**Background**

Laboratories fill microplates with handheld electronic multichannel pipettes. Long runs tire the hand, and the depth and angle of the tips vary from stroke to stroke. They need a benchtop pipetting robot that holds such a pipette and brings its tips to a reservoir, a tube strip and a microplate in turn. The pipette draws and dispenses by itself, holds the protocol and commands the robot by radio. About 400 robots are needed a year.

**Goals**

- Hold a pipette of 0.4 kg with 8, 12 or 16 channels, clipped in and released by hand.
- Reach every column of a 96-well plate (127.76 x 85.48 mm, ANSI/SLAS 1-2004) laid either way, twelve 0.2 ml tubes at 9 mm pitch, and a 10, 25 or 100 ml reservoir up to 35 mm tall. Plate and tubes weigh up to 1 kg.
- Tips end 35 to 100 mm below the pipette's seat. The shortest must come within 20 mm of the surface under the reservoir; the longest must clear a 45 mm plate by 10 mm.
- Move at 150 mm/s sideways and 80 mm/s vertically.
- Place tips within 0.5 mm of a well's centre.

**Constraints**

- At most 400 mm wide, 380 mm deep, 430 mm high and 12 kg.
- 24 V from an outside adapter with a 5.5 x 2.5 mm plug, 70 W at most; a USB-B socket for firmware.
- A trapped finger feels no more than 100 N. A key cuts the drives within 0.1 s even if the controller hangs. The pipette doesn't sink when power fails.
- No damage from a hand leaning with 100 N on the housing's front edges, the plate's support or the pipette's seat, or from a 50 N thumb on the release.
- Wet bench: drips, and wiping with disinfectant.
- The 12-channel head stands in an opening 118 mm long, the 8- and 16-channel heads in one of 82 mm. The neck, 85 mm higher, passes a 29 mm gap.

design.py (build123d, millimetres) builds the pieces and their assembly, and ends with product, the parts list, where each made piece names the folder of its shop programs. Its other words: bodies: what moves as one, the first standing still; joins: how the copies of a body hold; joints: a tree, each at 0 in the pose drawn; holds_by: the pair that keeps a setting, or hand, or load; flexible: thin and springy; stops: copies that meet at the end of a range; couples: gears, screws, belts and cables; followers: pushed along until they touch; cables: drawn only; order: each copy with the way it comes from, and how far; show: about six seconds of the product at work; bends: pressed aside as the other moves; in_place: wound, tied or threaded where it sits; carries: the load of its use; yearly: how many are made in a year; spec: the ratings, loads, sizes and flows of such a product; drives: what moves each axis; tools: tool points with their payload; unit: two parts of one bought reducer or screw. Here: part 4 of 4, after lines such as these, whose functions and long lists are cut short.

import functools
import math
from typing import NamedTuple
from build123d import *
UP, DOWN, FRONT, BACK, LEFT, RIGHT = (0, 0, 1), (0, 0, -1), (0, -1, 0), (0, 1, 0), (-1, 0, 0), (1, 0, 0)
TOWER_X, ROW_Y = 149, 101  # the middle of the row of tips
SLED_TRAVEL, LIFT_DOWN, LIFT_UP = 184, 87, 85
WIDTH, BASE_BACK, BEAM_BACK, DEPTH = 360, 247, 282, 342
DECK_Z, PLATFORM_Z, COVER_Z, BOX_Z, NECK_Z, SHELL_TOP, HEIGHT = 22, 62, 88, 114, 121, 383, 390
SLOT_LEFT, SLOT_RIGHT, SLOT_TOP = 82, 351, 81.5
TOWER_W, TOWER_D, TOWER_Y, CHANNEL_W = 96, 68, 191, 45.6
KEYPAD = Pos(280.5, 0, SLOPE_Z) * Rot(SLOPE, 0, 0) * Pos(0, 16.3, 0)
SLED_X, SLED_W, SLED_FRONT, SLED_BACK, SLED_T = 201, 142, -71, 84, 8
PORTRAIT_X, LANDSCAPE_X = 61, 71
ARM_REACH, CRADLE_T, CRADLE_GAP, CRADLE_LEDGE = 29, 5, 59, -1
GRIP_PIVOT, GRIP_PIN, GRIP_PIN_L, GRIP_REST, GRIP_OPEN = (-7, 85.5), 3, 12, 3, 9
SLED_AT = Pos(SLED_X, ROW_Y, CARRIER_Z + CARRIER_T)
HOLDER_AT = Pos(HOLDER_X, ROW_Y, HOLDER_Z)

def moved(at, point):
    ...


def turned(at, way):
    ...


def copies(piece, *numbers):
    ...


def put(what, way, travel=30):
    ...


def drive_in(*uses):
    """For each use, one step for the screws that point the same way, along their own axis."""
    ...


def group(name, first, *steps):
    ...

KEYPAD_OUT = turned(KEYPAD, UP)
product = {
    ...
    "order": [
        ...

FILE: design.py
        group(
            "tower", "Spine-1", put("Lift rail-1", FRONT), *drive_in("lift rail"), put("Lift guide block-1", UP, 180),
            group("yoke", "Yoke-1", put(copies("Dowel 4x14", 3, 4), FRONT), put("Flag-2", BACK), *drive_in("lift flag")),
            put("@yoke", FRONT), *drive_in("yoke"),
            group(
                "lower block", "Lower block-1", put(copies("Dowel 3x10", 1, 2), BACK), put("Buffer-3", UP),
                put(["Bearing outer ring-2", "Bearing inner ring-2"], DOWN), put(["Bearing outer ring-1", "Bearing inner ring-1"], DOWN), put("Retainer-1", DOWN), *drive_in("lower retainer"),
            ),
            put("@lower block", FRONT), *drive_in("lower block"),
            put(["Lead screw-1", "Lead nut-1"], UP, 300), *drive_in("nut"),
            put("Spacer-1", DOWN), put("Pulley-3", DOWN), put("Locknut-1", DOWN), *drive_in("screw pulley"),
            group(
                "upper block", "Upper block-1", put(["Bearing outer ring-3", "Bearing inner ring-3"], UP), put("Retainer-2", UP), *drive_in("upper retainer"),
                put(["Buffer-4", "Home sensor-2"], DOWN), *drive_in("lift sensor"),
            ),
            put("@upper block", UP), *drive_in("upper block"),
            put("Motor bracket-1", BACK), *drive_in("motor bracket"),
            put(["Stepper-2", "Stepper rotor-2"], DOWN, 90), put(copies("Washer", 5, 6, 7, 8), UP), *drive_in("lift motor"), put("Pulley-2", UP), *drive_in("lift pulley"),
            {"put": ["Lift belt-1"], "in_place": "wound"},  # an endless belt, passed through the spine's window and then tensioned
            group("strip", "Centre strip-1", put(copies("Clinch nut", 1, 2), UP), put(copies("Clinch nut", 3, 4), DOWN)),
            put("@strip", FRONT), *drive_in("strip foot", "strip head"),
            put(copies("Cable clip", 1, 2, 3, 4), LEFT),
        ),
        put("@tower", BACK, 160), *drive_in("spine"), {"put": ["Cable clip-10"], "path": [[0, 0, 5], [40, 0, 0]]},
        group(
            "base", "Base-1", put(copies("Insert M4", *range(1, 7)), DOWN), put(copies("Post 40", 1, 2, 3), DOWN, 50),
            group("key board", "Key board-1", put("Key board socket-1", turned(KEYPAD, DOWN)), put("Key spacer-1", KEYPAD_OUT), put("Keypad film-1", KEYPAD_OUT)),
            put("@key board", UP), put("Keypad plug-2", turned(KEYPAD, DOWN), 50), put("Name label-1", FRONT),
        ),
        {"put": ["@base"], "path": [[0, 0, 16], [0, -15, 0], [0, 0, 8], [0, -250, 0]]}, *drive_in("base"),
        group("sled", "Sled-1", put("Tube rack-1", UP), *drive_in("rack"), put(copies("Nest spring", 1, 2), DOWN), *drive_in("nest springs")),
        put("@sled", UP), *drive_in("sled"),
        put("Roof bracket-1", BACK, 60), *drive_in("roof bracket"),
        group("cover", "Beam cover-1", put(copies("Insert M4", *range(7, 12)), DOWN, 110), put(copies("Post 60", 1, 2, 3) + copies("Post 90", 1, 2), DOWN, 100)),
        put("@cover", UP, 400), *drive_in("cover"),
        group("shell", "Tower cap-1", put(copies("Insert M3", 1, 2), DOWN), put("Tower shell-1", DOWN), *drive_in("cap")),
        put("@shell", UP, 290), *drive_in("shell"),
        put("Carriage plate-1", FRONT), *drive_in("carriage"),
        group(
            "holder", "Arm bracket-1", put("Dowel 3x10-5", LEFT), put("Holder-1", LEFT), *drive_in("holder"), put(copies("Dowel 3x10", 3, 4), BACK),
            put("Gripper spring-1", RIGHT, 40), *drive_in("leaf"), put("Gripper-1", UP), put("Gripper pin-1", FRONT), put("Gripper pin-2", BACK),
            group("flap", "Flap-1", put(["Plunger-1", "Plunger ball-1"], FRONT), put(["Plunger-2", "Plunger ball-2"], BACK)),
            put("@flap", DOWN), put("Flap pin-1", FRONT), put("Flap pin-2", BACK, 40),
            put("Cradle-1", DOWN), *drive_in("cradle", "cradle arm"),
        ),
        put("@holder", FRONT), *drive_in("arm"),
        group(
            "tray", "Board tray-1", put(copies("Standoff", 1, 2, 3, 4), DOWN),
            group("main board", "Main board-1", put(["USB socket-1", "Power socket-1", "Keypad socket-1", *copies("Motor socket", 1, 2), *copies("Sensor socket", 1, 2)], UP)),
            put("@main board", UP), *drive_in("board"), put(["Keypad plug-1", *copies("Motor plug", 1, 2), *copies("Sensor plug", 1, 2)], UP),
        ),
        put("@tray", DOWN, 40), *drive_in("tray"),
    ],
    "show": [
        {"move": {"lift": LIFT_UP, "gripper": GRIP_OPEN, "flap": 90}, "seconds": 1},
        {"move": {"lift": -LIFT_DOWN, "gripper": 0, "flap": 0}, "seconds": 1.5},
        {"move": {"lift": 30}, "seconds": 0.9},
        {"move": {"sled": -74}, "seconds": 0.5},
        {"move": {"lift": -30}, "seconds": 0.5},
        {"move": {"lift": 10}, "seconds": 0.4},
        {"move": {"sled": -173}, "seconds": 0.7},
        {"move": {"lift": -30}, "seconds": 0.4},
        {"move": {"lift": 0}, "seconds": 0.3},
        {"move": {"sled": 0}, "seconds": 1.1},
    ],
    "carries": [{"on": ["Sled-1"], "newtons": 10}, {"on": ["Flap-1"], "newtons": 4}, {"on": ["Cradle-1"], "newtons": 4}],
    "spec": {
        "size": [WIDTH, 340, 400], "grams": 10000, "volts": 24, "watts": 70,
        "loads": [  # a hand that leans on the beam cover's front edge, the sled's edge or the cradle's hook, and a thumb on the gripper
            {"on": "Beam cover-1", "newtons": 100, "way": DOWN, "at": [(TOWER_X + TOWER_W / 2 + SLOT_RIGHT) / 2, TOWER_Y + 6, COVER_Z]},
            {"on": "Sled-1", "newtons": 100, "way": DOWN, "at": moved(SLED_AT, (LANDSCAPE_X, SLED_FRONT + 3, SLED_T))},
            {"on": "Cradle-1", "newtons": 100, "way": DOWN, "at": moved(HOLDER_AT, (ARM_REACH - 5, -CRADLE_GAP, 0))},
            {"joint": "gripper", "newtons": 50},
        ],
    },
}
